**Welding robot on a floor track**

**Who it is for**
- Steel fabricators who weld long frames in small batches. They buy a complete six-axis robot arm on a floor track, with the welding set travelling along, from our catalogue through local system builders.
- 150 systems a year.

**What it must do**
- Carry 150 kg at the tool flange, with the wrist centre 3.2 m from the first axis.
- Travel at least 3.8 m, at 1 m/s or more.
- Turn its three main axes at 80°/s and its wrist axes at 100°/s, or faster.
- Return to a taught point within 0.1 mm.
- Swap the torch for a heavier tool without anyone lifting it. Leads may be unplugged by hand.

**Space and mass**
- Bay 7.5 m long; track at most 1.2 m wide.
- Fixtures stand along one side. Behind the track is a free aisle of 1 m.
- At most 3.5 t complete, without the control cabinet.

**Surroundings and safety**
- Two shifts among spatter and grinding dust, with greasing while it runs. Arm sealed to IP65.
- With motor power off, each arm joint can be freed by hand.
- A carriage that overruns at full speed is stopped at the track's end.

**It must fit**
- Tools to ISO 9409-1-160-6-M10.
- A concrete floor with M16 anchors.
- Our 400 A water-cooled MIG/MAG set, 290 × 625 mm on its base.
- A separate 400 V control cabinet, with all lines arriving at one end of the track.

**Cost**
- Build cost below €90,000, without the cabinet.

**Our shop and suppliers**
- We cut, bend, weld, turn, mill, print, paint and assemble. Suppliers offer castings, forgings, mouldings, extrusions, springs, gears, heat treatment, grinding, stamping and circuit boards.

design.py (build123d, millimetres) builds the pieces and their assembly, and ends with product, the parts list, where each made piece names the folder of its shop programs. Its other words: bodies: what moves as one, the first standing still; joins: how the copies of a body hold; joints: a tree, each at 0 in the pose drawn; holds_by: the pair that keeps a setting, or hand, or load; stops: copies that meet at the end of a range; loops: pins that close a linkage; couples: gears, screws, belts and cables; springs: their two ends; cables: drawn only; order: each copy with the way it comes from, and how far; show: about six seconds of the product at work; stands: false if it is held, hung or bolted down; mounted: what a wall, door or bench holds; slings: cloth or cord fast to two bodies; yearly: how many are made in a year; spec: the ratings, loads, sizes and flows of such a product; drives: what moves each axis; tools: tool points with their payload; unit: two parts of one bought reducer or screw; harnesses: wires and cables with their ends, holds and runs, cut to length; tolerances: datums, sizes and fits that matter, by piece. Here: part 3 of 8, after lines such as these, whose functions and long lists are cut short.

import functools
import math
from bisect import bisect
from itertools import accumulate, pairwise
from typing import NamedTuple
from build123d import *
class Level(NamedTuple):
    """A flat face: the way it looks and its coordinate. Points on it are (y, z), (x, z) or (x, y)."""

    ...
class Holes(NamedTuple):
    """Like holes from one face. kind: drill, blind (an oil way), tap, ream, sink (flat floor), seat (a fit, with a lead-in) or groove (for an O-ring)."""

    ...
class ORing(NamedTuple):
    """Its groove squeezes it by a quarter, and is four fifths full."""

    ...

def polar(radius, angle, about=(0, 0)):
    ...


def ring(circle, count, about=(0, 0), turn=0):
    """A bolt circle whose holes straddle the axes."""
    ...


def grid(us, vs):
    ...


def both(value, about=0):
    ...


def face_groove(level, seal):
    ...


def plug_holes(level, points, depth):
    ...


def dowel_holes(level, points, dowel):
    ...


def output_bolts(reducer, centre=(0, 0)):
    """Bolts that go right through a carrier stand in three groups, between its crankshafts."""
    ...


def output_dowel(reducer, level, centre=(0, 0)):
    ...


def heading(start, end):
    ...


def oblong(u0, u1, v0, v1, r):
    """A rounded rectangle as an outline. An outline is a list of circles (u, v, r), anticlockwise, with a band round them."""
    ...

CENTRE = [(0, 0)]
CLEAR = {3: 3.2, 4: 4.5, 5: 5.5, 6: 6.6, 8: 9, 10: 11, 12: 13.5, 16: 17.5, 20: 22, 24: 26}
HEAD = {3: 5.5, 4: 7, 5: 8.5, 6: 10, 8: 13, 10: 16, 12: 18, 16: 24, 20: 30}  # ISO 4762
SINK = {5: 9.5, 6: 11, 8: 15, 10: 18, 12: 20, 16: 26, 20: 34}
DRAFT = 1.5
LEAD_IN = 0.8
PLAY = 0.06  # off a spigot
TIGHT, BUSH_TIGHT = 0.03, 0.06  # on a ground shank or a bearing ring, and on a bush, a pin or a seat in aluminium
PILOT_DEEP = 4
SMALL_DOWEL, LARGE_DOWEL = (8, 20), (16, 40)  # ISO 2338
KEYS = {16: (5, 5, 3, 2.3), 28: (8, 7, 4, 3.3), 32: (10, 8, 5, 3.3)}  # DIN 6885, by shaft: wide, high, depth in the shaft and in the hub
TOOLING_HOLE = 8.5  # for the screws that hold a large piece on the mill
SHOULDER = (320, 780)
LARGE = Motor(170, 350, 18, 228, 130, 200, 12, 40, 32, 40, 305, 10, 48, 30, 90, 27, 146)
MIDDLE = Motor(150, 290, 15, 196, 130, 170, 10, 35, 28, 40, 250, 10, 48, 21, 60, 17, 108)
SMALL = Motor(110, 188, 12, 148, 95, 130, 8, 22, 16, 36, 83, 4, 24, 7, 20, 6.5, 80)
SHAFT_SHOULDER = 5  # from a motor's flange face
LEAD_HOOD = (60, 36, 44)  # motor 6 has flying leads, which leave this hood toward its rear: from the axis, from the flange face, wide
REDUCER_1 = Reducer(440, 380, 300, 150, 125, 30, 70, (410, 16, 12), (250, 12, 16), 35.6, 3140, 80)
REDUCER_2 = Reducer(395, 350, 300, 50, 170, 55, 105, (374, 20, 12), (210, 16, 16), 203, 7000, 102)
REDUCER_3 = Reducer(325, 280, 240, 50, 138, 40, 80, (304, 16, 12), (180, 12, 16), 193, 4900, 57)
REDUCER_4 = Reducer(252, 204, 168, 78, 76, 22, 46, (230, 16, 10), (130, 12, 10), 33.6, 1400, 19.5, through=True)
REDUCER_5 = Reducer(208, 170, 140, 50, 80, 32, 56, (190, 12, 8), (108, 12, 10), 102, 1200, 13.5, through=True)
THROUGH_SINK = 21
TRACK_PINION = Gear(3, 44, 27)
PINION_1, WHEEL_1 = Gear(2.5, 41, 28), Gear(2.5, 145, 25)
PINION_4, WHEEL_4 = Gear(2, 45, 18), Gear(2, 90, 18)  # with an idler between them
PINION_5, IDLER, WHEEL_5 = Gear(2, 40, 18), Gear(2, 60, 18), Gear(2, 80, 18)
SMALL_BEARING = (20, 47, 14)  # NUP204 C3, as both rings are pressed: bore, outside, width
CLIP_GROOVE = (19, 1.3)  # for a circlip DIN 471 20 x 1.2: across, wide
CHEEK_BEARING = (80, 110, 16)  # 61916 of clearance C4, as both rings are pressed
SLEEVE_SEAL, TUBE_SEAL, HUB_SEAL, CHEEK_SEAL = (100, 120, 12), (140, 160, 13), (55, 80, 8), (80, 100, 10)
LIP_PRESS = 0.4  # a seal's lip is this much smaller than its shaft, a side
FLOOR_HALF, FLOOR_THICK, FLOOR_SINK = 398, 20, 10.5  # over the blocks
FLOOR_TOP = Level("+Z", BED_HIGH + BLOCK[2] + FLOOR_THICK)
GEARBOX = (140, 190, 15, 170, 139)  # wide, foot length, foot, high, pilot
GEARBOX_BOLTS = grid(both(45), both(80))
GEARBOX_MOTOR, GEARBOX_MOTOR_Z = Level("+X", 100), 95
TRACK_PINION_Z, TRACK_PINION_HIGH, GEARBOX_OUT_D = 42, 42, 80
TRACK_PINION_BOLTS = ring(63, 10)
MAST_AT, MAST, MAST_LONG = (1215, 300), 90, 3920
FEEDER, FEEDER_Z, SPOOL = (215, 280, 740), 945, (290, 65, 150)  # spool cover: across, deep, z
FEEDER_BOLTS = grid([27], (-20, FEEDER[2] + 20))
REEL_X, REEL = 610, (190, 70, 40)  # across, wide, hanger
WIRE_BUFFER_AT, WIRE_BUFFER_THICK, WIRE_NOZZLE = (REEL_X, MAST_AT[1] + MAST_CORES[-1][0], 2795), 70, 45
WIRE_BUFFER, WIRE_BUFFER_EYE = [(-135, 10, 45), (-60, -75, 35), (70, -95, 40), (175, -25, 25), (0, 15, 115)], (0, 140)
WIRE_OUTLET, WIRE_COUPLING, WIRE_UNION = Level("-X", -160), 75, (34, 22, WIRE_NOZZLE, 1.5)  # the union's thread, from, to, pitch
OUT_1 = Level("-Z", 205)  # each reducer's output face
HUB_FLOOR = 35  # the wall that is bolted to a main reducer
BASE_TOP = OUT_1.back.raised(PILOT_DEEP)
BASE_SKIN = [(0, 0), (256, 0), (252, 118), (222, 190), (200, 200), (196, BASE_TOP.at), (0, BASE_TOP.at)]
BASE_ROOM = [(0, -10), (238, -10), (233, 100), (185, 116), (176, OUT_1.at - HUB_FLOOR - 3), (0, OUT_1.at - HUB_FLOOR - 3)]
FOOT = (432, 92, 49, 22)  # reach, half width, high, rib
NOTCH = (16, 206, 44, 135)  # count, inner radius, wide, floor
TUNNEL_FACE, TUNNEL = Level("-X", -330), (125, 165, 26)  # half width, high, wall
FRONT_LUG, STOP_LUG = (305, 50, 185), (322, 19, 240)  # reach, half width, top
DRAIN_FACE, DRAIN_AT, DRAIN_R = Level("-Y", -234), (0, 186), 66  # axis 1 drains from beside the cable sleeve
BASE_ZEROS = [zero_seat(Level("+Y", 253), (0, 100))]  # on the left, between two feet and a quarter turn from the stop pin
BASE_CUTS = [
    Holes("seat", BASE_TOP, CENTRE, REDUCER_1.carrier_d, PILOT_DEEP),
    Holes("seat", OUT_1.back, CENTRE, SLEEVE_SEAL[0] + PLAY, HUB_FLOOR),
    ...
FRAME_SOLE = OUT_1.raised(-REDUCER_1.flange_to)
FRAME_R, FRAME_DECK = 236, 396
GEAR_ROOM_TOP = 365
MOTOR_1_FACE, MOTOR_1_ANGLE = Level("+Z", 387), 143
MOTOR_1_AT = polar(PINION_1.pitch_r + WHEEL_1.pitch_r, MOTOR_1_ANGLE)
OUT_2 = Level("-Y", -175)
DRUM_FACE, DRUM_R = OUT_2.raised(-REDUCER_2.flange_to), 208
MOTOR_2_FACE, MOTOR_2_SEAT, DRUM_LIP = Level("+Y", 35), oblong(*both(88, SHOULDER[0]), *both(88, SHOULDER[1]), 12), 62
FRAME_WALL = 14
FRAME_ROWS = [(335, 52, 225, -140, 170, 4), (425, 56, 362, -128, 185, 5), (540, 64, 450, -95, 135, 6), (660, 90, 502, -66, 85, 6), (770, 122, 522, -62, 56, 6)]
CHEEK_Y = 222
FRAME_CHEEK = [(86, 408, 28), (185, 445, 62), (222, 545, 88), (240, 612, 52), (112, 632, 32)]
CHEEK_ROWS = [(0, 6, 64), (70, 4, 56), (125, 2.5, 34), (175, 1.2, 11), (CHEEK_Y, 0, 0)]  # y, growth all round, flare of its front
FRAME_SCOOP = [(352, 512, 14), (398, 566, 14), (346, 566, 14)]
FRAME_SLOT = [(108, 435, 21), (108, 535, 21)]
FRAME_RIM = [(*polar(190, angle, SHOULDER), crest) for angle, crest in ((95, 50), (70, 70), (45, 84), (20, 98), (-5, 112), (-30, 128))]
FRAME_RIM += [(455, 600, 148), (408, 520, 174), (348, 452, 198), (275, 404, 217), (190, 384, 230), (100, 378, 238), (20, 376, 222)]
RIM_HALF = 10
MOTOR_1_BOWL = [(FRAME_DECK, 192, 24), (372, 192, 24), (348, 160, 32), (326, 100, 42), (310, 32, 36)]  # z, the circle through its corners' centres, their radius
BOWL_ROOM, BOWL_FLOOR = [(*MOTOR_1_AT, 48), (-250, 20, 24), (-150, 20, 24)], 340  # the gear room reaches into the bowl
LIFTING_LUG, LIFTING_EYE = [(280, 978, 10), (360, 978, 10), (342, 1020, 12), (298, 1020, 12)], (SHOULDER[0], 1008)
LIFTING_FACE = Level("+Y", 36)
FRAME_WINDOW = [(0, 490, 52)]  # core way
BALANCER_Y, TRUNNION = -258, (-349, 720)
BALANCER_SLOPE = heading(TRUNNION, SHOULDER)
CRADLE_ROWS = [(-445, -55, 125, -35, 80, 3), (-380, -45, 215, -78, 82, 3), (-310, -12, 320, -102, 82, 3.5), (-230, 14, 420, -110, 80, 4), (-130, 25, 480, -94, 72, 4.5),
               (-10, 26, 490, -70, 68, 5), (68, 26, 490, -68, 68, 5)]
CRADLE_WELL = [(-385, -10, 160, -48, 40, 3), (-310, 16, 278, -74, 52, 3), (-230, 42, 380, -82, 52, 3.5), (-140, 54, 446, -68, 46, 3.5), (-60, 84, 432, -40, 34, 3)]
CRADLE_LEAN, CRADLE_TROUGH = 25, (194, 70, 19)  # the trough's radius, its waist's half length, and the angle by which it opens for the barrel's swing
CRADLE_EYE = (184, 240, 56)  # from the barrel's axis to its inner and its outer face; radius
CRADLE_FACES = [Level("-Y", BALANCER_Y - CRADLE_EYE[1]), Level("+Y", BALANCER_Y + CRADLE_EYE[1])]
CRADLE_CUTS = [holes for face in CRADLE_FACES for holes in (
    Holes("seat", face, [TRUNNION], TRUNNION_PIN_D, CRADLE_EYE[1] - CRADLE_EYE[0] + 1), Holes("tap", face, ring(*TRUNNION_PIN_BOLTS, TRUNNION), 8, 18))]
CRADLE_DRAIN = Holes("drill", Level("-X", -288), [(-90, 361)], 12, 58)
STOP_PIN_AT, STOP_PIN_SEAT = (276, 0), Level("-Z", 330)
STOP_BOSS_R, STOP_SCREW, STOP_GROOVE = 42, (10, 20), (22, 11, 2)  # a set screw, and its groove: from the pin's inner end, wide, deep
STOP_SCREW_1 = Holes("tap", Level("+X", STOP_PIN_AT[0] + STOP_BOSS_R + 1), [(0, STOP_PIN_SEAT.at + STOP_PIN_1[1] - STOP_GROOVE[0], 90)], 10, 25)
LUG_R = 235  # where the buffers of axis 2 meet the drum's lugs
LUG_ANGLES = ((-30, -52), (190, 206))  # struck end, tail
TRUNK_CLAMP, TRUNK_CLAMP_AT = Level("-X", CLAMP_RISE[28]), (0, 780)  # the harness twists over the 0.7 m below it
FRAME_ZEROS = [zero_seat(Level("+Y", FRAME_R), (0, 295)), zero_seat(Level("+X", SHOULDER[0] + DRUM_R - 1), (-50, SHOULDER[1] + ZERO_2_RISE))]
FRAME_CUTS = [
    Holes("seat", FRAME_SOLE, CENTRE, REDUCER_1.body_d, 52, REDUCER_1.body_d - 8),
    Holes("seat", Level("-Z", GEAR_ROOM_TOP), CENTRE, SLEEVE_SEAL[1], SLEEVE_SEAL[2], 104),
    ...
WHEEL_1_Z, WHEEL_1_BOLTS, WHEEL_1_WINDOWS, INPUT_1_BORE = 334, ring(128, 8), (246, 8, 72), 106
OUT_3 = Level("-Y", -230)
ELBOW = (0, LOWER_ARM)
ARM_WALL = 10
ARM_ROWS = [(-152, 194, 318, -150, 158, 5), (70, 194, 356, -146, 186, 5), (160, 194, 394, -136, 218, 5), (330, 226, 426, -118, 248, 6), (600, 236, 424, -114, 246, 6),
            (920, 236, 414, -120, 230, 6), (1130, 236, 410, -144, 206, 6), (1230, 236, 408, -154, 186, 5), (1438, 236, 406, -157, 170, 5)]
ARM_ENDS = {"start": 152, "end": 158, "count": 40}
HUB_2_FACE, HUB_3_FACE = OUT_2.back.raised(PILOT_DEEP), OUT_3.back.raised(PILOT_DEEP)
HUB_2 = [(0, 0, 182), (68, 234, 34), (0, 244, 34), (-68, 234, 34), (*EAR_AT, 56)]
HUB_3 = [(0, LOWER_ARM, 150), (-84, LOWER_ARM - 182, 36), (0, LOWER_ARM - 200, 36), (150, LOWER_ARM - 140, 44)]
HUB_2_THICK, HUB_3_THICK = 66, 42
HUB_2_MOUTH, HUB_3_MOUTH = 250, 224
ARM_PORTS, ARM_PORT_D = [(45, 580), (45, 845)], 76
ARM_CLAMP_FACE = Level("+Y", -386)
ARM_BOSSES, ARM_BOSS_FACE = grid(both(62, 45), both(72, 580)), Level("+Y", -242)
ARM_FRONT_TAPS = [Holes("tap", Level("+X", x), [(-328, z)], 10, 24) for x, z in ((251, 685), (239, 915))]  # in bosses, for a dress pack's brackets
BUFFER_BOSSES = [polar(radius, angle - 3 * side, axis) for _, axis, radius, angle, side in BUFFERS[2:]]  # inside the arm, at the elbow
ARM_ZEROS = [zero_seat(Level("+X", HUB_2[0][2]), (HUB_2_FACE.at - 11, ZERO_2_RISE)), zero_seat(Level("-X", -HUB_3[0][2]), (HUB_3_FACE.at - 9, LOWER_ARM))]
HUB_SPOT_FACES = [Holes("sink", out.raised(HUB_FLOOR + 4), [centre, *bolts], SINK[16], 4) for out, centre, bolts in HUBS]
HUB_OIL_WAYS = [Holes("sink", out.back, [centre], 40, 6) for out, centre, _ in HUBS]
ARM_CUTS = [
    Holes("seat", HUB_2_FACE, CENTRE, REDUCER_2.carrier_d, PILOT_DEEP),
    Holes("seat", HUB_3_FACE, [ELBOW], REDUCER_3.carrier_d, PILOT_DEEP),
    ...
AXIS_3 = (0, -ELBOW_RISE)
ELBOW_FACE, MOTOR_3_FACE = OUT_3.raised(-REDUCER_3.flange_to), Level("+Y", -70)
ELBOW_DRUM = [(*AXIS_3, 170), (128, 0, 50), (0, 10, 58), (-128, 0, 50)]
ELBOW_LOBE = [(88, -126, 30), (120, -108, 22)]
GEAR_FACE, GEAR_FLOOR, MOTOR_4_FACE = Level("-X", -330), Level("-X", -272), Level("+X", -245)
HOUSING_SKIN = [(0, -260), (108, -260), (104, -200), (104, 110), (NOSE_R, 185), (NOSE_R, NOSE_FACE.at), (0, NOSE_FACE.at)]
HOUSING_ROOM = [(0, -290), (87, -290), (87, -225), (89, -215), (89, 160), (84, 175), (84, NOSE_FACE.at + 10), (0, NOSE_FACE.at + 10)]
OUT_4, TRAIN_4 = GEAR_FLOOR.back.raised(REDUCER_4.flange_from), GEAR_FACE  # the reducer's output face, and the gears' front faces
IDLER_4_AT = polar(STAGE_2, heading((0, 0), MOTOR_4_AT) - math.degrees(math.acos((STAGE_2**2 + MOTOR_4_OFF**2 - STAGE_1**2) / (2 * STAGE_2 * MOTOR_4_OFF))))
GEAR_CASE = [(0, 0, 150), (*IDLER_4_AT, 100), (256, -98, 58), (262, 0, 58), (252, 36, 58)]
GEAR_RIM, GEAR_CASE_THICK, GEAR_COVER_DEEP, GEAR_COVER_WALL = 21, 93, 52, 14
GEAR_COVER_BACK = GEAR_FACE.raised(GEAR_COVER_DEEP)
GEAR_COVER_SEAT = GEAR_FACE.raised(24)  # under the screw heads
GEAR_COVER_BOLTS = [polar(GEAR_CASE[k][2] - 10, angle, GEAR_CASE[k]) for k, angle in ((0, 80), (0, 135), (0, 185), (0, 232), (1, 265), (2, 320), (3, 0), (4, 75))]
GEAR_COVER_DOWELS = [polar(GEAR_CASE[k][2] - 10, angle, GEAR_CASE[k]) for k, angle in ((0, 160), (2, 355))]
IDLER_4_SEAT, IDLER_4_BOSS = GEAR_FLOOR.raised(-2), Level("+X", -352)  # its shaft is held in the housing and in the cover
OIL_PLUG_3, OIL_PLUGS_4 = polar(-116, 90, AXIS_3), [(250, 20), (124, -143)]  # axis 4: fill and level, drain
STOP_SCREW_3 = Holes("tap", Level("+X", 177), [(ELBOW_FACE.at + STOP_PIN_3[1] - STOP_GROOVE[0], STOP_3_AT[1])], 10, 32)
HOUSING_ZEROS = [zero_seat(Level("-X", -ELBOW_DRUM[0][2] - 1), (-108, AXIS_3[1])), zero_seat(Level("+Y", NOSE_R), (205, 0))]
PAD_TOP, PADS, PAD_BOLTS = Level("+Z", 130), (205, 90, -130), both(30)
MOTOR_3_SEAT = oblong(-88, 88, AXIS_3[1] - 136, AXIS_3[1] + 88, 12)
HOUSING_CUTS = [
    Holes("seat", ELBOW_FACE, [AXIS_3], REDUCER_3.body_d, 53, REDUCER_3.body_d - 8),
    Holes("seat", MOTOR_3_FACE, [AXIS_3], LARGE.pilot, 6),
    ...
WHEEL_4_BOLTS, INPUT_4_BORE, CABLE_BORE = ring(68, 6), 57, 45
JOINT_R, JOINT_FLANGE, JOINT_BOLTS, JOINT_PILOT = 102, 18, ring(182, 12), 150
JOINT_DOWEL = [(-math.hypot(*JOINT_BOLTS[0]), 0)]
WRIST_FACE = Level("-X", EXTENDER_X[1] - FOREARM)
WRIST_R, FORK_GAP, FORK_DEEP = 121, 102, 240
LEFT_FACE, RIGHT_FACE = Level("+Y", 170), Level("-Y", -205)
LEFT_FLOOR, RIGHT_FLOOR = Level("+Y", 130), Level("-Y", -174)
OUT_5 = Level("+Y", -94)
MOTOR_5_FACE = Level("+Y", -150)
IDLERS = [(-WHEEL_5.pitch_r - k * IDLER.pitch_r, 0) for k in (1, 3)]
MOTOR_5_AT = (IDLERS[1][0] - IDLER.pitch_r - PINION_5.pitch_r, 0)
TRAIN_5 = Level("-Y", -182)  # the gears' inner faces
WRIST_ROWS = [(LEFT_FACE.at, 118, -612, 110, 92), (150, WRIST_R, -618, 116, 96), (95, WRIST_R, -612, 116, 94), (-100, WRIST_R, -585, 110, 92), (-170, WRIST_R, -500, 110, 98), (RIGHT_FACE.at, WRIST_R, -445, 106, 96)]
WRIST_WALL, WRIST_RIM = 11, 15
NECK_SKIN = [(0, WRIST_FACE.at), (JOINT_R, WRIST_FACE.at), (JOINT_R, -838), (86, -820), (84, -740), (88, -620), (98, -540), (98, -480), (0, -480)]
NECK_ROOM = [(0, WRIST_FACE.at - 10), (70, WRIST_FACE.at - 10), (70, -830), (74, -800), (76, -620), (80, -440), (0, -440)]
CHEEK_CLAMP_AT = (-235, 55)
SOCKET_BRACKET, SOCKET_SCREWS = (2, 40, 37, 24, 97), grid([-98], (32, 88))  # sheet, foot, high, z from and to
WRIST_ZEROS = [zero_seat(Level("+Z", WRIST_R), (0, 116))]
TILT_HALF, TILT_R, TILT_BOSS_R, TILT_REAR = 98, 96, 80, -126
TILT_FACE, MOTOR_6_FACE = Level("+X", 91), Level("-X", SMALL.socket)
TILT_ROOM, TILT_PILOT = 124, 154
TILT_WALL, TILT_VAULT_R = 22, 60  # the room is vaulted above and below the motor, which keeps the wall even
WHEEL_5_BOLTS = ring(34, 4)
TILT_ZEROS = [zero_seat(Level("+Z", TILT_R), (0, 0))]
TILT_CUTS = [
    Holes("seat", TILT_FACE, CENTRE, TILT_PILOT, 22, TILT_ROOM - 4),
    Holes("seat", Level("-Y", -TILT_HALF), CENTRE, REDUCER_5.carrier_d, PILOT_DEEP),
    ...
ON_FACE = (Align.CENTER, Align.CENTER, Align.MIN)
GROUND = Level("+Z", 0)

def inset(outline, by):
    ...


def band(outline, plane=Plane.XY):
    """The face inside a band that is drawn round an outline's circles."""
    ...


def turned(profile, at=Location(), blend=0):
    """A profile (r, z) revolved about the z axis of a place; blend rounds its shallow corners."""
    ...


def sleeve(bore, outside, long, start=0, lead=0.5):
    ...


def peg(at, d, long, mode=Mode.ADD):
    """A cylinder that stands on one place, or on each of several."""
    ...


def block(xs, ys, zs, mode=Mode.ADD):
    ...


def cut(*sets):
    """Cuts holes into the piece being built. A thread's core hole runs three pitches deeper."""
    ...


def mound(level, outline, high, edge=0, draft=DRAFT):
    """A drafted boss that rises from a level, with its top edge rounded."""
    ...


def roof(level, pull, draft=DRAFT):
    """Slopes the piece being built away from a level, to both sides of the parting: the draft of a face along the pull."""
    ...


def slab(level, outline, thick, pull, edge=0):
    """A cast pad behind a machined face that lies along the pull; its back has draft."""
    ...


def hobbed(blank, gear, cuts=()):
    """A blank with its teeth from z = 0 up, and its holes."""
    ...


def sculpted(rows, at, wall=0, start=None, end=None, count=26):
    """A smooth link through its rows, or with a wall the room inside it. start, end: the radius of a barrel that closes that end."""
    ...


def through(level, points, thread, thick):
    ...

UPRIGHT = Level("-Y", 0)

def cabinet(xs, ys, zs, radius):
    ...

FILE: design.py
def make_wire_feeder():
    """Its back lies on x = 0, against the mast."""
    wide, deep, high = FEEDER
    with BuildPart() as feeder:
        add(cabinet((-wide, 0), (MAST / 2 - deep, MAST / 2), (0, high), 26))
        block((-6, 0), both(MAST / 2 - 2), (-36, high + 36))
        add(turned([(0, -30), (SPOOL[0] / 2, -30), (SPOOL[0] / 2, SPOOL[1] - 25), (SPOOL[0] / 2 - 30, SPOOL[1]), (0, SPOOL[1])], Level("-X", -wide).spot(MAST / 2 - deep / 2, SPOOL[2]), 15))
        peg(Level("-X", -wide).spot(MAST / 2 - deep / 2, SPOOL[2]), 60, SPOOL[1] + 10)
        for z in (445, 640):  # the door's latches
            block((-wide - 14, -wide), both(14, MAST / 2 - deep + 45), both(22, z))
        block(both(1.5, 30 - wide / 2), both(3, MAST / 2 - deep), (26, high - 26), Mode.SUBTRACT)  # and its seam
        peg(Level("-Y", MAST / 2 - deep).spot(-45, 465), 30, 12)
        cut(through(Level("-X", -6), FEEDER_BOLTS, 8, 6))
    return feeder.part


def make_spring_reel():
    across, wide, hanger = REEL
    with BuildPart() as reel:
        add(turned([(0, -wide / 2), (across / 2, -wide / 2, 12), (across / 2, wide / 2, 12), (0, wide / 2)], UPRIGHT.spot(0, -hanger - across / 2)))
        add(turned([(0, -hanger - 8), (12, -hanger - 8), (12, 0), (5, 0), (5, 18, 0.6), (0, 18)]))
    return reel.part


def make_wire_buffer():
    with BuildPart() as buffer:
        for side in (UPRIGHT, UPRIGHT.back):
            add(mound(side, WIRE_BUFFER, WIRE_BUFFER_THICK / 2, 14, 4))
        add(mound(UPRIGHT.raised(WIRE_BUFFER_THICK / 2), oblong(-20, 70, -45, -10, 10), 4))  # sight glass
        add(mound(UPRIGHT.raised(WIRE_BUFFER_THICK / 2), [(-95, 28, 10), (85, 28, 10), (0, 62, 44)], 7, 4, 20))  # the blister in which the wire's loop rises
        add(turned(sleeve(10, 34, 10, -5), UPRIGHT.spot(*WIRE_BUFFER_EYE)))
        peg([WIRE_OUTLET.spot(), Level("-Z", -110).spot(25, 0)], WIRE_UNION[0], WIRE_NOZZLE)
        peg(UPRIGHT.spots([(0.8 * x, 0.8 * z) for x, z, _ in WIRE_BUFFER[:4]]), 16, WIRE_BUFFER_THICK / 2 + 3)  # the cover's screw heads
    return buffer.part


def make_buffer_coupling():
    """The ribbed union on the wire buffer's outlet, which takes the torch's wire conduit."""
    thread, mouth, floor, _ = WIRE_UNION
    with BuildPart() as coupling:
        add(turned([(thread / 2, mouth), (36, mouth, 4), (36, 62, 4), (24, 62), (20, WIRE_COUPLING, 2), (0, WIRE_COUPLING), (0, floor), (thread / 2, floor)]))
        peg(GROUND.spots(ring(78, 8)), 12, WIRE_COUPLING, Mode.SUBTRACT)
    return coupling.part


# ======== The arm's castings

ALONG_X = Level("+X", 0).spot()
UP_THE_FRAME = Plane((0, 0, 0), x_dir=(0, 0, 1), z_dir=(0, 1, 0))
UP_THE_ARM = Plane((0, 0, 0), x_dir=(0, 0, 1), z_dir=(1, 0, 0))
UP_THE_CRADLE = Plane((TRUNNION[0], 0, TRUNNION[1]), x_dir=Vector(0, 0, 1).rotate(Axis.Y, -CRADLE_LEAN), z_dir=Vector(1, 0, 0).rotate(Axis.Y, -CRADLE_LEAN))
ON_TRUNNIONS = Location((TRUNNION[0], BALANCER_Y, TRUNNION[1]), (0, 90 - BALANCER_SLOPE, 0))


def base_foot():
    reach, half, high, rib = FOOT
    with BuildPart() as foot:
        add(mound(GROUND, oblong(150, reach, -half - rib / 2, half + rib / 2, 16), 150))
        add(mound(Level("-Z", 160), oblong(200, reach + 60, rib / 2 - half - 3, half - rib / 2 + 3, 20), 160 - high, 3), mode=Mode.SUBTRACT)
        split(bisect_by=Plane((reach, 0, high + 8), z_dir=(0.4, 0, 1)), keep=Keep.BOTTOM)
    return foot.part


@functools.cache
def base_outside():
    half, high, _ = TUNNEL
    count, inner, wide, floor = NOTCH
    with BuildPart() as base:
        add(turned(BASE_SKIN, blend=6))
        with PolarLocations(0, count, 180 / count):  # key pockets under the reducer's bolts
            add(mound(Level("-Z", BASE_TOP.at), oblong(inner, 300, -wide / 2, wide / 2, 12), BASE_TOP.at - floor, draft=3), mode=Mode.SUBTRACT)
        with PolarLocations(0, 4, 45):
            add(base_foot())
        add(mound(GROUND, oblong(200, FRONT_LUG[0], *both(FRONT_LUG[1]), 16), FRONT_LUG[2], 6))
        add(mound(Level("+Z", 110), oblong(-19, 19, DRAIN_FACE.at - 5, -190, 5), DRAIN_AT[1] + 17 - 110, 2))
        with BuildPart():  # the cable tunnel and the stop lug on it
            add(mound(GROUND, oblong(TUNNEL_FACE.at - 40, -120, -half, half, 20), high, 12))
            split(bisect_by=TUNNEL_FACE.plane, keep=Keep.TOP)
            add(mound(Level("+Z", high - 5), oblong(-STOP_LUG[0], -228, *both(STOP_LUG[1]), 8), STOP_LUG[2] - high + 5, 3))
    return base.part


def base_room():
    """The hollow under the reducer, with the cable tunnel"""
    half, high, wall = TUNNEL
    below = Level("+Z", BASE_ROOM[0][1])
    with BuildPart() as room:
        add(turned(BASE_ROOM, blend=10))
        add(mound(below, oblong(TUNNEL_FACE.at - 40, -100, wall - half, half - wall, 20), high - wall - 2, 10))
        add(mound(below, oblong(180, FRONT_LUG[0] - 20, *both(FRONT_LUG[1] - 18), 12), 120, 6))
    return room.part


def make_base():
    with BuildPart() as base:
        add(base_outside())
        add(base_room(), mode=Mode.SUBTRACT)
        cut(*BASE_CUTS, *BASE_ZEROS)
    return base.part


def frame_cradle():
    """The fork that grows from the turntable, back and to the right, and holds the balancer between its two horns."""
    (r, waist, opening), (inner, outer, eye) = CRADLE_TROUGH, CRADLE_EYE
    mouth = polar(260, 90 - opening, (r, waist))
    with BuildPart() as cradle:
        add(sculpted(CRADLE_ROWS, UP_THE_CRADLE, end=CRADLE_ROWS[-1][0]))
        add(turned([(0, -mouth[1]), (mouth[0], -mouth[1]), (r, -waist), (r, waist), mouth, (0, mouth[1])], ON_TRUNNIONS * Rot(0, 0, 180), 150), mode=Mode.SUBTRACT)
        add(sculpted(CRADLE_WELL, UP_THE_CRADLE, count=6), mode=Mode.SUBTRACT)
        peg(MOTOR_1_FACE.spot(*MOTOR_1_AT), LARGE.corners + 10, 80, Mode.SUBTRACT)
        for face in CRADLE_FACES:
            add(turned([(0, 0), (eye, 0, 2), (eye, outer - inner, 2), (0, outer - inner)], face.back.spot(*TRUNNION)))
    return cradle.part


def frame_rim():
    sections = []
    for before, (x, z, crest), after in zip(FRAME_RIM[:1] + FRAME_RIM, FRAME_RIM, FRAME_RIM[1:] + FRAME_RIM[-1:]):
        across = Plane((x, 0, z), x_dir=(0, 1, 0), z_dir=(after[0] - before[0], 0, after[1] - before[1]))
        sections.append(band([(0, 0, RIM_HALF + crest * math.tan(math.radians(DRAFT))), (crest - RIM_HALF, 0, RIM_HALF)], across))
    with BuildPart() as rim:
        loft(sections)
    return rim.part


def frame_cheek(wall=0):
    """The neck's left side, which flares forward into the rim; or with a wall the room inside it."""
    front = FRAME_CHEEK[2:4]
    with BuildPart() as cheek:
        loft([band([(x + flare * ((x, z, r) in front), z, r + growth - wall) for x, z, r in FRAME_CHEEK], Level("+Y", y - wall).plane) for y, growth, flare in CHEEK_ROWS])
        if not wall:
            fillet(cheek.faces().sort_by(Axis.Y)[-1].edges(), 16)
    return cheek.part

def frame_bowl():
    """It swells from the turntable's side to carry motor 1."""
    sections = []
    for z, circle, r in MOTOR_1_BOWL:
        corners = [(*centre, r) for centre in ring(circle, 4, MOTOR_1_AT, MOTOR_1_ANGLE - 180)[:3]]
        sections.append(band([*corners, (MOTOR_1_AT[0] - circle / 2 - 4, -2, r), (MOTOR_1_AT[0] + circle / 2 + 4, -2, r)], Plane.XY.offset(z)))
    with BuildPart() as bowl:
        loft(sections)
        roof(Level("-Z", MOTOR_1_BOWL[-1][0]), "+Y")
    return bowl.part


@functools.cache
def frame_outside():
    lip = DRUM_LIP
    with BuildPart() as frame:
        add(turned([(0, FRAME_SOLE.at), (FRAME_R, FRAME_SOLE.at), (FRAME_R, FRAME_DECK, 14), (0, FRAME_DECK)]))
        add(frame_bowl())
        roof(Level("+Z", FRAME_DECK), "+Y")
        add(sculpted(FRAME_ROWS, UP_THE_FRAME, count=12))
        for struck, tail in LUG_ANGLES:
            add(mound(Level("-Y", 0), [(*polar(LUG_R - 12, struck, SHOULDER), 26), (*polar(LUG_R - 22, tail, SHOULDER), 22)], 166, 6))
        add(turned([(0, -3), (DRUM_R - 5, -3), (DRUM_R + 8, 100), (0, 100)], DRUM_FACE.spot(*SHOULDER)), mode=Mode.SUBTRACT)
        # the drum round axis 2, dished for the motor
        axis_2 = Level("+Y", 0).spot(*SHOULDER)
        add(turned([(0, DRUM_FACE.at), (DRUM_R - 2, DRUM_FACE.at), (DRUM_R, 0), (DRUM_R - 4, lip, 7), (0, lip)], axis_2))
        add(turned([(0, MOTOR_2_FACE.at + 3), (170, MOTOR_2_FACE.at + 3), (184, lip), (196, 160), (0, 160)], axis_2), mode=Mode.SUBTRACT)
        add(mound(Level("+Y", 0), LIFTING_LUG, LIFTING_FACE.at, 4))
        add(frame_cheek())
        add(mound(Level("-Y", 220), inset(FRAME_SCOOP, -8), 125, 10, 3), mode=Mode.SUBTRACT)
        add(frame_rim())
        add(mound(Level("+Y", CHEEK_Y - 2), inset(FRAME_SLOT, -11), 8, 3, 10))
        add(slab(Level("+Z", 400), [(*STOP_PIN_AT, STOP_BOSS_R), (200, 0, 54)], 400 - STOP_PIN_SEAT.at + 3, "+Y"))
        add(turned([(0, 0), (10, 0), (18, -4), (18, -80), (0, -80)], TRUNK_CLAMP.spot(*TRUNK_CLAMP_AT)))
        add(frame_cradle())
    return frame.part


@functools.cache
def frame_rooms():
    """What the cores leave: the neck's hollow and the gear room of axis 1"""
    bore = REDUCER_1.body_d / 2
    with BuildPart() as neck:
        add(sculpted(FRAME_ROWS, UP_THE_FRAME, FRAME_WALL, count=12))
        peg(Level("+Y", -200).spot(*SHOULDER), 2 * DRUM_R + 4, 400, Mode.SUBTRACT)
        add(frame_cheek(FRAME_WALL))
        block(both(600), both(600), (0, FRAME_DECK + 6), Mode.SUBTRACT)
        peg(Level("+Y", -200).spot(*SHOULDER), 2 * DRUM_R + 6, 200 + MOTOR_2_FACE.at + 22, Mode.SUBTRACT)
        add(mound(Level("-Y", 210), inset(FRAME_SCOOP, -22), 130, draft=3), mode=Mode.SUBTRACT)
        block((305, 600), (30, 300), (552, 900), Mode.SUBTRACT)
        extrude(band(FRAME_SLOT, Level("+Y", 180).plane), CHEEK_Y - 170, dir=(0, 1, 0))
        extrude(band(FRAME_WINDOW, Plane.YZ.offset(45)), 60)
    gears = turned([(0, FRAME_SOLE.at - 15), (bore - 4, FRAME_SOLE.at - 15), (bore - 4, 322), (bore + 5, 331), (bore + 5, GEAR_ROOM_TOP, 3), (52, GEAR_ROOM_TOP), (52, FRAME_DECK + 1), (0, FRAME_DECK + 1)])
    return neck.solids().sort_by(SortBy.VOLUME)[-1], gears + mound(Level("-Z", GEAR_ROOM_TOP - 5), BOWL_ROOM, GEAR_ROOM_TOP - 5 - BOWL_FLOOR, 5)


def frame_pocket():
    """The room for reducer 2, which the sand forms"""
    r = REDUCER_2.body_d / 2
    return turned([(0, -68), (r - 6, -68), (r - 3, 5), (0, 5)], DRUM_FACE.spot(*SHOULDER))


def make_turning_frame():
    with BuildPart() as frame:
        add(frame_outside())
        for room in (*frame_rooms(), frame_pocket()):
            add(room, mode=Mode.SUBTRACT)
        extrude(band(MOTOR_2_SEAT, MOTOR_2_FACE.plane), 4, dir=MOTOR_2_FACE.normal, mode=Mode.SUBTRACT)
        cut(*FRAME_CUTS, *CRADLE_CUTS, CRADLE_DRAIN, STOP_SCREW_1, *FRAME_ZEROS)
    return frame.part


@functools.cache
def lower_arm_outside():
    with BuildPart() as arm:
        add(sculpted(ARM_ROWS, UP_THE_ARM, **ARM_ENDS))
        add(slab(HUB_2_FACE, HUB_2, HUB_2_THICK, "+X", 12))
        add(slab(HUB_3_FACE, HUB_3, HUB_3_THICK, "+X", 10))
        for holes in ARM_FRONT_TAPS:
            add(mound(holes.level.raised(-13), [(*holes.points[0], 22)], 13, 3, 15))
    return arm.part


@functools.cache
def lower_arm_room():
    """The hollow, open to the right at both hubs"""
    with BuildPart() as room:
        add(sculpted(ARM_ROWS, UP_THE_ARM, ARM_WALL, **ARM_ENDS))
        for out, centre, mouth in ((OUT_2, (0, 0), HUB_2_MOUTH), (OUT_3, ELBOW, HUB_3_MOUTH)):
            peg(out.spot(*centre), mouth + 80, HUB_FLOOR + 3, Mode.SUBTRACT)
            peg(out.raised(HUB_FLOOR + 3).spot(*centre), mouth, 215)
        for port in ARM_PORTS:  # bosses for the harness clamps
            add(turned([(0, 3), (20, 3), (32, -40), (0, -40)], ARM_CLAMP_FACE.spot(*port)), mode=Mode.SUBTRACT)
        for boss in ARM_BOSSES:  # and behind the threads for the user's equipment
            add(turned([(0, 3), (24, 3), (16, -30), (0, -30)], ARM_BOSS_FACE.spot(*boss)), mode=Mode.SUBTRACT)
        for boss in BUFFER_BOSSES:  # and behind the elbow's buffer blocks
            add(turned([(0, 0), (46, 0), (40, -38), (0, -38)], HUB_3_FACE.spot(*boss)), mode=Mode.SUBTRACT)
    return room.part


def make_lower_arm():
    with BuildPart() as arm:
        add(lower_arm_outside())
        add(lower_arm_room(), mode=Mode.SUBTRACT)
        cut(*ARM_CUTS, *HUB_SPOT_FACES, *HUB_OIL_WAYS, *ARM_ZEROS)
    return arm.part


@functools.cache
def arm_housing_outside():
    with BuildPart() as housing:
        add(turned(HOUSING_SKIN, ALONG_X, 60))
        add(slab(ELBOW_FACE, ELBOW_DRUM, MOTOR_3_FACE.at - ELBOW_FACE.at + 12, "+Z", 24))
        add(slab(GEAR_FACE, GEAR_CASE, GEAR_CASE_THICK, "+Z", 12))
        for x in PADS:
            add(mound(Level("+Z", 80), oblong(*both(27, x), -54, 54, 12), PAD_TOP.at - 80, draft=3))
    return housing.part


@functools.cache
def arm_housing_rooms():
    """The shaft's way with the gear room, and the room for reducer 3"""
    with BuildPart() as room:
        extrude(band(inset(GEAR_CASE, GEAR_RIM), GEAR_FLOOR.plane), GEAR_FLOOR.at - GEAR_FACE.at + 10, dir=GEAR_FLOOR.normal)
        fillet(room.faces().sort_by(Axis.X)[-1].edges(), 4)
        add(turned(HOUSING_ROOM, ALONG_X))
    with BuildPart() as pocket:
        add(turned([(0, -60), (REDUCER_3.body_d / 2 - 4, -60, 3), (REDUCER_3.body_d / 2 - 4, 15), (0, 15)], ELBOW_FACE.spot(*AXIS_3)))
        for side in both(1):  # lobes that core out the drum's corners
            extrude(band([(side * x, z, r) for x, z, r in ELBOW_LOBE], ELBOW_FACE.raised(-36).plane), 28, dir=-ELBOW_FACE.normal)
    return room.part, pocket.part


def make_arm_housing():
    with BuildPart() as housing:
        add(arm_housing_outside())
        for room in arm_housing_rooms():
            add(room, mode=Mode.SUBTRACT)
        extrude(band(MOTOR_3_SEAT, MOTOR_3_FACE.plane), 12, dir=MOTOR_3_FACE.normal, mode=Mode.SUBTRACT)
        cut(*HOUSING_CUTS, STOP_SCREW_3, *HOUSING_ZEROS)
    return housing.part


GEAR_COVER_CUTS = [
    Holes("sink", IDLER_4_BOSS.raised(4), [IDLER_4_AT], 44, 4),
    Holes("ream", IDLER_4_BOSS, [IDLER_4_AT], 16, 16),
    dowel_holes(GEAR_FACE.back, GEAR_COVER_DOWELS, SMALL_DOWEL),
    Holes("seat", GEAR_COVER_BACK, CENTRE, HUB_SEAL[1], HUB_SEAL[2]),
    Holes("sink", GEAR_COVER_BACK.raised(-HUB_SEAL[2]), CENTRE, HUB_SEAL[0] + 6, 8),
    Holes("sink", GEAR_COVER_BACK, GEAR_COVER_BOLTS, 22, GEAR_COVER_SEAT.at - GEAR_COVER_BACK.at),
    Holes("sink", GEAR_COVER_BACK, OIL_PLUGS_4, 30, 1),
    Holes("drill", GEAR_FACE.back, GEAR_COVER_BOLTS, CLEAR[8], GEAR_FACE.at - GEAR_COVER_SEAT.at),
    plug_holes(GEAR_COVER_BACK.raised(-1), OIL_PLUGS_4, 18),
]


def gear_cover_outside():
    return mound(GEAR_FACE, GEAR_CASE, GEAR_COVER_DEEP, 20, 3)


def gear_cover_room():
    with BuildPart() as room:
        add(mound(GEAR_FACE.raised(-5), inset(GEAR_CASE, GEAR_RIM + 2), GEAR_COVER_DEEP - GEAR_COVER_WALL + 5, 8, 3))
        add(turned([(0, 3), (20, 3), (24, -22), (0, -22)], IDLER_4_BOSS.spot(*IDLER_4_AT)), mode=Mode.SUBTRACT)
    return room.part


def make_gear_cover():
    with BuildPart() as cover:
        add(gear_cover_outside())
        add(gear_cover_room(), mode=Mode.SUBTRACT)
        cut(*GEAR_COVER_CUTS)
    return cover.part


def wrist_outline(y, nose, tail, half, corner):
    return [(0, 0, nose), (tail + corner + 3, half - corner, corner), (tail + corner, 0, corner), (tail + corner + 3, corner - half, corner)]


def rim_bolts(outline, between):
    """Screws round a wrist cover: two at the nose, two at the tail, and some along each edge."""
    nose, tail = inset(outline, WRIST_RIM / 2 + 0.5)[:2]
    first, last = polar(nose[2], 92, nose), polar(tail[2], 92, tail)
    upper = [polar(nose[2], 35, nose), polar(tail[2], 150, tail)]
    upper += [polar(math.dist(first, last) * k / between, heading(first, last), first) for k in range(between)]
    return upper + [(u, -v) for u, v in upper]


LEFT_RIM, RIGHT_RIM = wrist_outline(*WRIST_ROWS[0]), wrist_outline(*WRIST_ROWS[-1])
LEFT_BOLTS, RIGHT_BOLTS = rim_bolts(LEFT_RIM, 3), rim_bolts(RIGHT_RIM, 3)
CASE_5_SEAT = OUT_5.back.raised(REDUCER_5.flange_from)
IDLER_SEAT = RIGHT_FLOOR.raised(-2)
WRIST_CUTS = [
    Holes("seat", WRIST_FACE, CENTRE, JOINT_PILOT, PILOT_DEEP + 1, 140),
    Holes("sink", RIGHT_FLOOR, CENTRE, REDUCER_5.flange_d + 2, CASE_5_SEAT.at - RIGHT_FLOOR.at, 162),
    Holes("seat", CASE_5_SEAT, CENTRE, REDUCER_5.body_d, 26, 162),
    Holes("sink", RIGHT_FLOOR, [MOTOR_5_AT], SMALL.pilot, 29),
    Holes("back", MOTOR_5_FACE.raised(6), [MOTOR_5_AT], SMALL.corners + 3, 6, SMALL.pilot),
    Holes("sink", RIGHT_FLOOR, IDLERS, 34, 2),
    Holes("seat", LEFT_FLOOR, CENTRE, CHEEK_BEARING[1] - BUSH_TIGHT, CHEEK_BEARING[2], 92),
    Holes("seat", LEFT_FLOOR.raised(-CHEEK_BEARING[2]), CENTRE, CHEEK_SEAL[1], 14, 92),
    Holes("sink", LEFT_FLOOR, [CHEEK_CLAMP_AT], 26, 2),
    Holes("ream", IDLER_SEAT, IDLERS, 16, 16),
    Holes("tap", WRIST_FACE, JOINT_BOLTS, 10, 20),
    dowel_holes(WRIST_FACE, JOINT_DOWEL, SMALL_DOWEL),
    Holes("tap", CASE_5_SEAT, ring(*REDUCER_5.case_bolts[:2]), 8, 27),
    Holes("tap", RIGHT_FLOOR, ring(SMALL.circle, 4, MOTOR_5_AT), 8, 27),
    Holes("tap", LEFT_FACE, LEFT_BOLTS, 6, 14),
    Holes("tap", RIGHT_FACE, RIGHT_BOLTS, 6, 14),
    Holes("tap", LEFT_FLOOR, SOCKET_SCREWS, 5, 13),
    Holes("tap", LEFT_FLOOR.raised(-2), [CHEEK_CLAMP_AT], 8, 15),
]
WRIST_TOOLING = [Holes("drill", LEFT_FLOOR, ring(*REDUCER_5.case_bolts[:2])[1::3], TOOLING_HOLE, 32), Holes("drill", Level("+X", -FORK_DEEP), ring(120, 6), TOOLING_HOLE, 20)]
WRIST_BLANKS = [holes._replace(kind="tap", d=10) for holes in WRIST_TOOLING]  # tapped afterwards and closed with set screws


def fork_gap():
    lean = 130 * math.tan(math.radians(DRAFT))
    with BuildPart() as gap:
        loft([band(inset(oblong(-FORK_DEEP, 200, -FORK_GAP, FORK_GAP, 24), -lean * abs(side)), Plane.XY.offset(130 * side)) for side in (-1, 0, 1)], ruled=True)
    return gap.part


@functools.cache
def wrist_housing_outside():
    with BuildPart() as wrist:
        loft([band(wrist_outline(*r), Level("+Y", r[0]).plane) for r in WRIST_ROWS], ruled=True)
        add(turned(NECK_SKIN, ALONG_X, 20))
        add(fork_gap(), mode=Mode.SUBTRACT)
    return wrist.part


@functools.cache
def wrist_housing_room():
    """The neck, the motor room, the cable room on the left and the gear room on the right"""
    with BuildPart() as room:
        loft([band(inset(wrist_outline(*r), WRIST_WALL), Level("+Y", r[0]).plane) for r in WRIST_ROWS[1:5]], ruled=True)
        block((-700, -FORK_DEEP - 16), (MOTOR_5_FACE.at + 3, LEFT_FLOOR.at + 5), both(200), Mode.INTERSECT)
        add(turned(NECK_ROOM, ALONG_X))
        extrude(band(oblong(-300, -122, -80, 80, 20), Level("-Y", -FORK_GAP - 15).plane), 30)
        for rim, floor, face, bore in ((LEFT_RIM, LEFT_FLOOR, LEFT_FACE, 92), (RIGHT_RIM, RIGHT_FLOOR, RIGHT_FACE, 162)):
            extrude(band(inset(rim, WRIST_RIM), floor.plane), abs(face.at - floor.at) + 10, dir=floor.normal)
            peg(floor.back.spot(), bore, abs(floor.at) - FORK_GAP + 5)
    return room.part


def make_wrist_housing():
    with BuildPart() as wrist:
        add(wrist_housing_outside())
        add(wrist_housing_room(), mode=Mode.SUBTRACT)
        cut(*WRIST_CUTS, *WRIST_BLANKS, *WRIST_ZEROS)
    return wrist.part


@functools.cache
def tilt_housing_outside():
    with BuildPart() as housing:
        add(turned([(0, TILT_REAR), (72, TILT_REAR + 4), (TILT_R, TILT_REAR + 22), (TILT_R, TILT_FACE.at), (0, TILT_FACE.at)], ALONG_X, 15))
        peg(Level("+Y", -TILT_HALF).spot(), 2 * TILT_BOSS_R, 2 * TILT_HALF)
    return housing.part


TILT_SQUARE = oblong(*both(TILT_ROOM / 2), *both(TILT_ROOM / 2), 24)
TILT_VAULTS = [(0, z, TILT_VAULT_R) for z in both(TILT_R - TILT_WALL - TILT_VAULT_R)]
TILT_MOUTH = [TILT_SQUARE[0], TILT_VAULTS[0], *TILT_SQUARE[1:3], TILT_VAULTS[1], TILT_SQUARE[3]]


def tilt_housing_room():
    """The room for motor 6"""
    with BuildPart() as room:
        for outline, rear in ((TILT_SQUARE, 16), (TILT_MOUTH, 26)):
            extrude(band(outline, Plane.YZ.offset(TILT_REAR + rear)), TILT_FACE.at - TILT_REAR)
    return room.part


def make_tilt_housing():
    with BuildPart() as housing:
        add(tilt_housing_outside())
        add(tilt_housing_room(), mode=Mode.SUBTRACT)
        cut(*TILT_CUTS, *TILT_ZEROS)
    return housing.part


# ======== Motors and reducers, bought
# A motor's flange lies on z = 0 and its shaft points up. A reducer's output face lies on z = 0, with its body below.


def motor_room(motor):
    """The bore's radius, and where stator, brake and resolver end along the axis."""
    return motor.stator / 2, [-round(share * motor.length) for share in (0.1, 0.62, 0.78, 0.9)]


def motor_o_ring(motor):
    return ORing(motor.pilot + 5, 2)


def make_motor_case(motor, leads=False):
    size, (bore, (front, _, _, rear)) = motor.size, motor_room(motor)
    cap = round(0.24 * motor.length)
    with BuildPart() as case:
        with BuildSketch():
            Rectangle(size, size)
            Circle(motor.corners / 2, mode=Mode.INTERSECT)
        extrude(amount=-motor.flange)
        with BuildSketch(Plane.XY.offset(-motor.flange)):  # the ribbed frame
            RectangleRounded(size - 6, size - 6, size / 8)
            with PolarLocations(size / 2 - 3, 4), GridLocations(1, size / 8, 1, 4):
                Rectangle(10, size / 20, mode=Mode.SUBTRACT)
        extrude(amount=cap + motor.flange - motor.length)
        add(mound(Level("-Z", cap - motor.length), oblong(*both(size / 2), *both(size / 2), size / 5), cap, size / 16, 1))
        with BuildSketch(Plane.XY.offset(-motor.flange)), PolarLocations(motor.circle / 2 + 20, 4, 45):  # flutes for the key
            Circle(21.5 + HEAD[motor.screw] / 2)
        extrude(amount=-motor.length, mode=Mode.SUBTRACT)
        add(turned([(0, 0), (motor.pilot / 2 - PLAY / 2, 0), (motor.pilot / 2 - PLAY / 2, 4, LEAD_IN), (0, 4)]))
        if leads:
            block((bore, LEAD_HOOD[0]), both(LEAD_HOOD[2] / 2), (-motor.flange, -LEAD_HOOD[1]))
        else:
            extrude(band([(y, -motor.socket, size / 9) for y in both(motor.socket_pitch / 2)], Plane.YZ.offset(bore)), size / 2 - bore + motor.socket_high)
        with BuildSketch(Plane.XY.offset(size / 12 - motor.length)):  # the rear cover's seam and screws
            Rectangle(size + 2, size + 2)
            RectangleRounded(size - 5, size - 5, size / 5, mode=Mode.SUBTRACT)
        extrude(amount=1, mode=Mode.SUBTRACT)
        with Locations(Level("+Z", -motor.length).spots(ring(0.85 * size, 4))):
            add(turned(sleeve(8, 11, 4, -1, 0.2)), mode=Mode.SUBTRACT)
        journal = motor.shaft / 2 + 0.03
        add(turned([(0, rear - 4), (bore - 10, rear - 4), (bore - 10, rear), (bore, rear), (bore, front), (journal, front), (journal, 5), (0, 5)]), mode=Mode.SUBTRACT)
        cut(through(GROUND, ring(motor.circle, 4), motor.screw, motor.flange), face_groove(GROUND, motor_o_ring(motor)))
    return case.part


def make_motor_stator(motor):
    bore, (front, rear, _, _) = motor_room(motor)
    gap, head = 0.6 * bore + 0.5, motor.size / 10
    return turned([(gap, rear + head), (gap + 3, rear + head), (gap + 3, rear + 2, 3), (bore - 3, rear + 2, 3), (bore - 3, rear + head), (bore, rear + head),
                   (bore, front - head), (bore - 3, front - head), (bore - 3, front - 2, 3), (gap + 3, front - 2, 3), (gap + 3, front - head), (gap, front - head)])


def make_motor_brake(motor):
    bore, (_, front, rear, _) = motor_room(motor)
    return turned(sleeve(motor.shaft + 0.06, 2 * bore, front - rear, rear))


def make_motor_resolver(motor):
    bore, (_, _, front, rear) = motor_room(motor)
    return turned(sleeve(motor.shaft + 1, 1.3 * bore, front - rear - 4, rear + 4))


def make_motor_rotor(motor):
    """With its shaft end, m6, and the key that comes in it."""
    bore, (front, rear, _, end) = motor_room(motor)
    shaft, drum, head, seat, tip = motor.shaft / 2, 0.6 * bore, motor.size / 10, (motor.end + TIGHT) / 2, SHAFT_SHOULDER + motor.stub
    wide, high, deep, _ = KEYS[motor.end]
    with BuildPart() as rotor:
        add(turned([(0, end), (shaft, end), (shaft, rear + 0.1), (shaft + 4, rear + 0.1), (shaft + 4, rear + head), (drum, rear + head), (drum, front - head), (shaft + 4, front - head),
                    (shaft + 4, front - 0.1), (shaft, front - 0.1), (shaft, SHAFT_SHOULDER), (seat, SHAFT_SHOULDER), (seat, tip, 1), (0, tip)]))
        with BuildSketch(Plane.YZ.offset(motor.end / 2 - deep)), Locations((0, tip - motor.stub / 2)):
            SlotOverall(motor.stub - 8, wide - 0.02, rotation=90)
        extrude(amount=high)
    return rotor.part


def keyway(motor, ends):
    """Cuts the way for a motor's key into the hub being built."""
    wide, _, _, deep = KEYS[motor.end]
    block((0, motor.end / 2 + deep), both(wide / 2), ends, Mode.SUBTRACT)


def keyed_hub(motor, outside, play=0):
    """A gearbox's input, which goes over the motor's shaft end and key."""
    bore, floor = (motor.end + play) / 2, SHAFT_SHOULDER + motor.stub + 1
    with BuildPart() as hub:
        add(turned([(0, floor), (bore, floor), (bore, SHAFT_SHOULDER, 0.5), *outside]))
        keyway(motor, (SHAFT_SHOULDER, floor))
    return hub.part


def reducer_levels(reducer):
    """Along the axis: where the seal ends, and where the front main bearing, the discs and the rear main bearing end."""
    return [-8 - round(share * (reducer.width - 10)) for share in (0.1, 0.32, 0.7, 0.92)]


def reducer_cranks(reducer):
    """The three crankshafts' places and diameter."""
    return ring((reducer.carrier_d + reducer.input_d) / 2, 3), round((reducer.carrier_d - reducer.input_d) / 6)


def reducer_bearing_d(reducer):
    return round(0.35 * reducer.carrier_d + 0.65 * reducer.body_d)


def reducer_cuts(reducer):
    bolts, thread = output_bolts(reducer), reducer.out_bolts[2]
    if reducer.through:
        return [through(GROUND, bolts, thread, reducer.width), Holes("sink", Level("-Z", -reducer.width), bolts, SINK[thread], THROUGH_SINK)]
    return [Holes("tap", GROUND, bolts, thread, round(1.75 * thread))]


def spigot_o_ring(reducer):
    """The ring round the case, and its place along the axis."""
    cord = 3 if reducer.body_d > 200 else 2
    return ORing(reducer.body_d - 1.5 * cord, cord), (5 - reducer.flange_from if reducer.through else -5 - reducer.flange_to)


def output_o_ring(reducer):
    """The ring in the output face: inside the bolts, or outside them where they come through from the oil."""
    circle, _, thread = reducer.out_bolts
    return ORing(circle + 19 if reducer.through else 5 * round((reducer.input_d + circle - thread) / 10), spigot_o_ring(reducer)[0].cord)


def make_reducer_case(reducer):
    _, front, rear, end = reducer_levels(reducer)
    body, seat, pins, back = (reducer.body_d - PLAY) / 2, reducer_bearing_d(reducer) / 2, reducer.carrier_d / 2 + 5, 2 - reducer.width
    spigot = max(-reducer.flange_to - 45, back + 3)
    with BuildPart() as case:
        add(turned([(seat, -8), (body, -8, 1), (body, -reducer.flange_from), (reducer.flange_d / 2, -reducer.flange_from, 1), (reducer.flange_d / 2, -reducer.flange_to, 1),
                    (body, -reducer.flange_to), (body, spigot, LEAD_IN), (body - 7, spigot), (body - 7, back), (pins, back), (pins, end), (seat, end), (seat, rear),
                    (pins, rear), (pins, front), (seat, front)]))
        seal, z = spigot_o_ring(reducer)
        add(turned(sleeve(seal.bore, reducer.body_d + 1, seal.wide, z - seal.wide / 2, 0.2)), mode=Mode.SUBTRACT)
        cut(through(GROUND.raised(-reducer.flange_from), ring(*reducer.case_bolts[:2]), reducer.case_bolts[2], reducer.flange_to - reducer.flange_from))
    return case.part


def reducer_posts(reducer, play=0):
    """The carrier's three posts, between the crankshafts."""
    places, d = reducer_cranks(reducer)
    with BuildSketch() as posts:
        with PolarLocations(math.hypot(*places[0]), 3):
            SlotOverall(3.2 * d + play, 1.7 * d + play, rotation=90)
        if reducer.through:
            with Locations(output_bolts(reducer)):
                Circle(10 + play / 2)
    return posts.sketch


def make_reducer_carrier(reducer):
    _, front, rear, _ = reducer_levels(reducer)
    places, d = reducer_cranks(reducer)
    with BuildPart() as carrier:
        add(turned(sleeve(reducer.input_d + 0.06, reducer.carrier_d - PLAY, -front, front, LEAD_IN)))
        add(turned(sleeve(reducer.input_d + 0.06, reducer.carrier_d - PLAY, reducer.width + rear, -reducer.width)))
        extrude(Pos(0, 0, rear) * reducer_posts(reducer), front - rear)
        peg(GROUND.raised(rear - 10).spots(places), d, front - rear + 20, Mode.SUBTRACT)
        cut(*reducer_cuts(reducer), output_dowel(reducer, GROUND), face_groove(GROUND, output_o_ring(reducer)))
    return carrier.part


def make_reducer_discs(reducer):
    """Two cycloidal discs in opposition on their three crankshafts; the lobes are left off"""
    _, front, rear, _ = reducer_levels(reducer)
    places, d = reducer_cranks(reducer)
    thick = (front - rear) / 2 - 1
    with BuildPart() as discs:
        peg([Pos(1.5, 0, rear + 0.2), Pos(-1.5, 0, front - 0.2 - thick)], reducer.carrier_d + 6, thick)
        peg(Pos(0, 0, rear), reducer.input_d + 14, front - rear, Mode.SUBTRACT)
        extrude(Pos(0, 0, rear) * reducer_posts(reducer, 6), front - rear, mode=Mode.SUBTRACT)
        peg(GROUND.raised(rear - 10).spots(places), d, front - rear + 20)
    return discs.part


def make_reducer_bearing(reducer):
    seal, front, _, _ = reducer_levels(reducer)
    return turned(sleeve(reducer.carrier_d, reducer_bearing_d(reducer), seal - front - 1))


def make_lip_seal(bore, outside, wide):
    lip = bore / 2 - LIP_PRESS
    return turned([(lip, wide / 2), (bore / 2 + 1, 0), (outside / 2, 0, 0.5), (outside / 2, wide, 0.5), (outside / 2 - 2, wide), (outside / 2 - 2, 2),
                   (bore / 2 + 3, 2), (bore / 2 + 3, wide - 1), (lip, wide - 1)])


def reducer_seal(reducer):
    return reducer.carrier_d, reducer_bearing_d(reducer), -8 - reducer_levels(reducer)[0]


def make_input_gear(reducer, motor, motor_face):
    """For a motor on the reducer's axis, this far behind the output face. It goes on the motor at the bench, and slides into mesh with it."""
    r, tip = (reducer.input_d - 1) / 2, motor_face + reducer_levels(reducer)[1]
    return keyed_hub(motor, [(r, SHAFT_SHOULDER, 0.5), (r, tip, 2), (0, tip)])


INPUT_CUTS = {
    1: Holes("tap", Level("-Z", OUT_1.at - WHEEL_1_Z - PILOT_DEEP), WHEEL_1_BOLTS, 8, 16),
    4: Holes("tap", Level("-Z", TRAIN_4.at - OUT_4.at - PILOT_DEEP), WHEEL_4_BOLTS, 6, 14),
    5: Holes("tap", Level("-Z", TRAIN_5.at - OUT_5.at - PILOT_DEEP), WHEEL_5_BOLTS, 6, 12),
}


def make_input_shaft(reducer, holes, bore):
    """The input of a reducer that a spur wheel drives."""
    _, front, rear, _ = reducer_levels(reducer)
    r, end = (reducer.input_d - PLAY) / 2, holes.level.at
    with BuildPart() as shaft:
        add(turned([(bore / 2, end), (r, end, 0.5), (r, rear + 0.2), (r + 4, rear + 0.2), (r + 4, front - 0.2), (bore / 2, front - 0.2)]))
        cut(holes)
    return shaft.part


GEARBOX_OUT = Level("-Z", TRACK_PINION_Z + TRACK_PINION_HIGH - PILOT_DEEP - FLOOR_TOP.at)
GEARBOX_CUT = Holes("tap", GEARBOX_MOTOR, ring(MIDDLE.circle, 4, (0, GEARBOX_MOTOR_Z)), 10, 18)
GEARBOX_OUT_CUT = Holes("tap", GEARBOX_OUT, TRACK_PINION_BOLTS, 8, 18)


def make_gearbox_output():
    r = (GEARBOX_OUT_D - PLAY) / 2
    with BuildPart() as shaft:
        add(turned([(0, GEARBOX_OUT.at), (r, GEARBOX_OUT.at, 0.5), (r, 55.2), (54, 55.2), (54, 74), (25, 70), (25, 149.8), (0, 149.8)]))
        cut(GEARBOX_OUT_CUT)
    return shaft.part


def make_gearbox_input():
    """Its keyed bore is a sliding fit on the motor's shaft."""
    return keyed_hub(MIDDLE, [(20, SHAFT_SHOULDER, 0.5), (20, 26), (24, 26), (24, 32), (20, 32), (20, 50), (12, 70), (0, 70)], PLAY)

def make_gearbox_case():
    wide, long, foot, high, pilot = GEARBOX
    with BuildPart() as case:
        extrude(band(oblong(*both(wide / 2), *both(wide / 2), 14)), high)
        extrude(band(oblong(*both(wide / 2), *both(long / 2), 14)), foot)
        peg(GROUND.back.spot(), pilot, FLOOR_THICK - 2)
        motor_side = GEARBOX_MOTOR.back.spot(0, GEARBOX_MOTOR_Z)
        peg(motor_side, 100, 50)
        with Locations(motor_side):
            Box(MIDDLE.size, MIDDLE.size, 24, align=ON_FACE)
        add(turned([(0, -30), (GEARBOX_OUT_D / 2, -30), (GEARBOX_OUT_D / 2, 55), (57, 55), (57, 120), (25.03, 120), (25.03, 150), (0, 150)]), mode=Mode.SUBTRACT)
        add(turned([(0, 0), (MIDDLE.pilot / 2, 0), (MIDDLE.pilot / 2, 5), (25, 5), (25, 22), (20.03, 22), (20.03, 25.8), (25, 25.8), (25, 32.2), (20.03, 32.2), (20.03, 60), (0, 60)],
                   motor_side), mode=Mode.SUBTRACT)
        cut(GEARBOX_CUT, through(GROUND.raised(foot), GEARBOX_BOLTS, 10, foot))
    return case.part


# ======== Gears and shafts


def wheel_blank(gear, bore, pilot, high=0):
    """A wheel that is bolted to a shaft's end, centred by a recess in its upper face."""
    high, hub = high or gear.width, [(pilot / 2 + 8, gear.width), (pilot / 2 + 8, high, 0.5)] * bool(high)
    return [(bore / 2, 0, 0.5), (gear.tip_r, 0, 0.5), (gear.tip_r, gear.width, 0.5), *hub, (pilot / 2, high, LEAD_IN), (pilot / 2, high - PILOT_DEEP), (bore / 2, high - PILOT_DEEP)]


def pinion_blank(gear, motor, reach):
    """A pinion whose hub is warmed onto a motor's keyed shaft, up to its shoulder; reach: from the pinion's outer face to the motor's flange."""
    bore, hub, long = motor.end / 2, round(0.85 * motor.end), reach - SHAFT_SHOULDER
    mouth = [(bore, long - motor.stub), (bore + 4, long - motor.stub), (bore + 4, 0, 0.5)]
    return [(gear.tip_r, 0, 0.5), (gear.tip_r, gear.width, 0.5), (hub, gear.width), (hub, long, 0.5), (bore, long, LEAD_IN), *mouth]


def keyed_pinion(blank, gear, motor):
    with BuildPart() as pinion:
        add(turned(blank))
        keyway(motor, (0, max(corner[1] for corner in blank)))
    return hobbed(pinion.part, gear)


def clip_groove(shoulder):
    return shoulder + SMALL_BEARING[2], shoulder + SMALL_BEARING[2] + CLIP_GROOVE[1]


def idler_pin(shoulder):
    """Its pressed foot, its bearing seat and the circlip's groove."""
    foot, groove = 8 + BUSH_TIGHT / 2, clip_groove(shoulder)
    return [(0, -14), (foot, -14, 1), (foot, 0), (13.5, 0), (13.5, shoulder), (JOURNAL_R, shoulder), (JOURNAL_R, groove[0]), *grid([CLIP_GROOVE[0] / 2], groove), (JOURNAL_R, groove[1]),
            (JOURNAL_R, groove[0] + 4.5, 0.8)]


def sunk(points, thread, sink, thick):
    return [Holes("sink", GROUND.back, points, SINK[thread], sink), through(GROUND.back.raised(-sink), points, thread, thick - sink)]


PINION_1_Z = WHEEL_1_Z - 1
REACH = {1: MOTOR_1_FACE.at - PINION_1_Z, 4: MOTOR_4_FACE.at - TRAIN_4.at + PINION_4.width, 5: MOTOR_5_FACE.at - TRAIN_5.at + PINION_5.width}
TRACK_PINION_BLANK, TRACK_PINION_CUTS = wheel_blank(TRACK_PINION, 30, GEARBOX_OUT_D, TRACK_PINION_HIGH), sunk(TRACK_PINION_BOLTS, 8, 18, TRACK_PINION_HIGH - PILOT_DEEP)
WHEEL_1_CUTS = [*sunk(WHEEL_1_BOLTS, 8, 9, WHEEL_1.width - PILOT_DEEP), Holes("seat", GROUND.raised(WHEEL_1.width), CENTRE, REDUCER_1.input_d, PILOT_DEEP, INPUT_1_BORE),
                Holes("drill", GROUND.back, ring(300, 4), TOOLING_HOLE, WHEEL_1.width)]
WHEEL_5_BLANK, WHEEL_5_CUTS = wheel_blank(WHEEL_5, 16, REDUCER_5.input_d), sunk(WHEEL_5_BOLTS, 6, 7, WHEEL_5.width - PILOT_DEEP)
WHEEL_4_BLANK, WHEEL_4_CUTS = wheel_blank(WHEEL_4, INPUT_4_BORE, REDUCER_4.input_d), [through(GROUND.back, WHEEL_4_BOLTS, 6, WHEEL_4.width - PILOT_DEEP)]
PINION_1_BLANK, PINION_4_BLANK, PINION_5_BLANK = pinion_blank(PINION_1, LARGE, REACH[1]), pinion_blank(PINION_4, MIDDLE, REACH[4]), pinion_blank(PINION_5, SMALL, REACH[5])
IDLER_LIP, IDLER_BORE = 2, SMALL_BEARING[1] - TIGHT
IDLER_BLANK = [(20, 0), (IDLER.tip_r, 0, 0.5), (IDLER.tip_r, IDLER.width, 0.5), (IDLER_BORE / 2, IDLER.width, LEAD_IN), (IDLER_BORE / 2, IDLER_LIP), (20, IDLER_LIP)]
JOURNAL_R = SMALL_BEARING[0] / 2 + 0.005
PIN_SHOULDER, SHAFT_4_SHOULDER = IDLER_SEAT.at - TRAIN_5.at + IDLER_LIP, IDLER_4_SEAT.at - TRAIN_4.at + IDLER_LIP
PIN_END, SHAFT_4_END, SHAFT_4_TIP = idler_pin(PIN_SHOULDER)[-1][1], idler_pin(SHAFT_4_SHOULDER)[-1][1], IDLER_4_SEAT.at - IDLER_4_BOSS.at + 14
IDLER_PIN = [*idler_pin(PIN_SHOULDER), (0, PIN_END)]
IDLER_SHAFT = [*idler_pin(SHAFT_4_SHOULDER), (8 - TIGHT / 2, SHAFT_4_END), (8 - TIGHT / 2, SHAFT_4_TIP, 1), (0, SHAFT_4_TIP)]


def make_track_pinion():
    return hobbed(turned(TRACK_PINION_BLANK), TRACK_PINION, TRACK_PINION_CUTS)


def make_axis_1_pinion():
    return keyed_pinion(PINION_1_BLANK, PINION_1, LARGE)
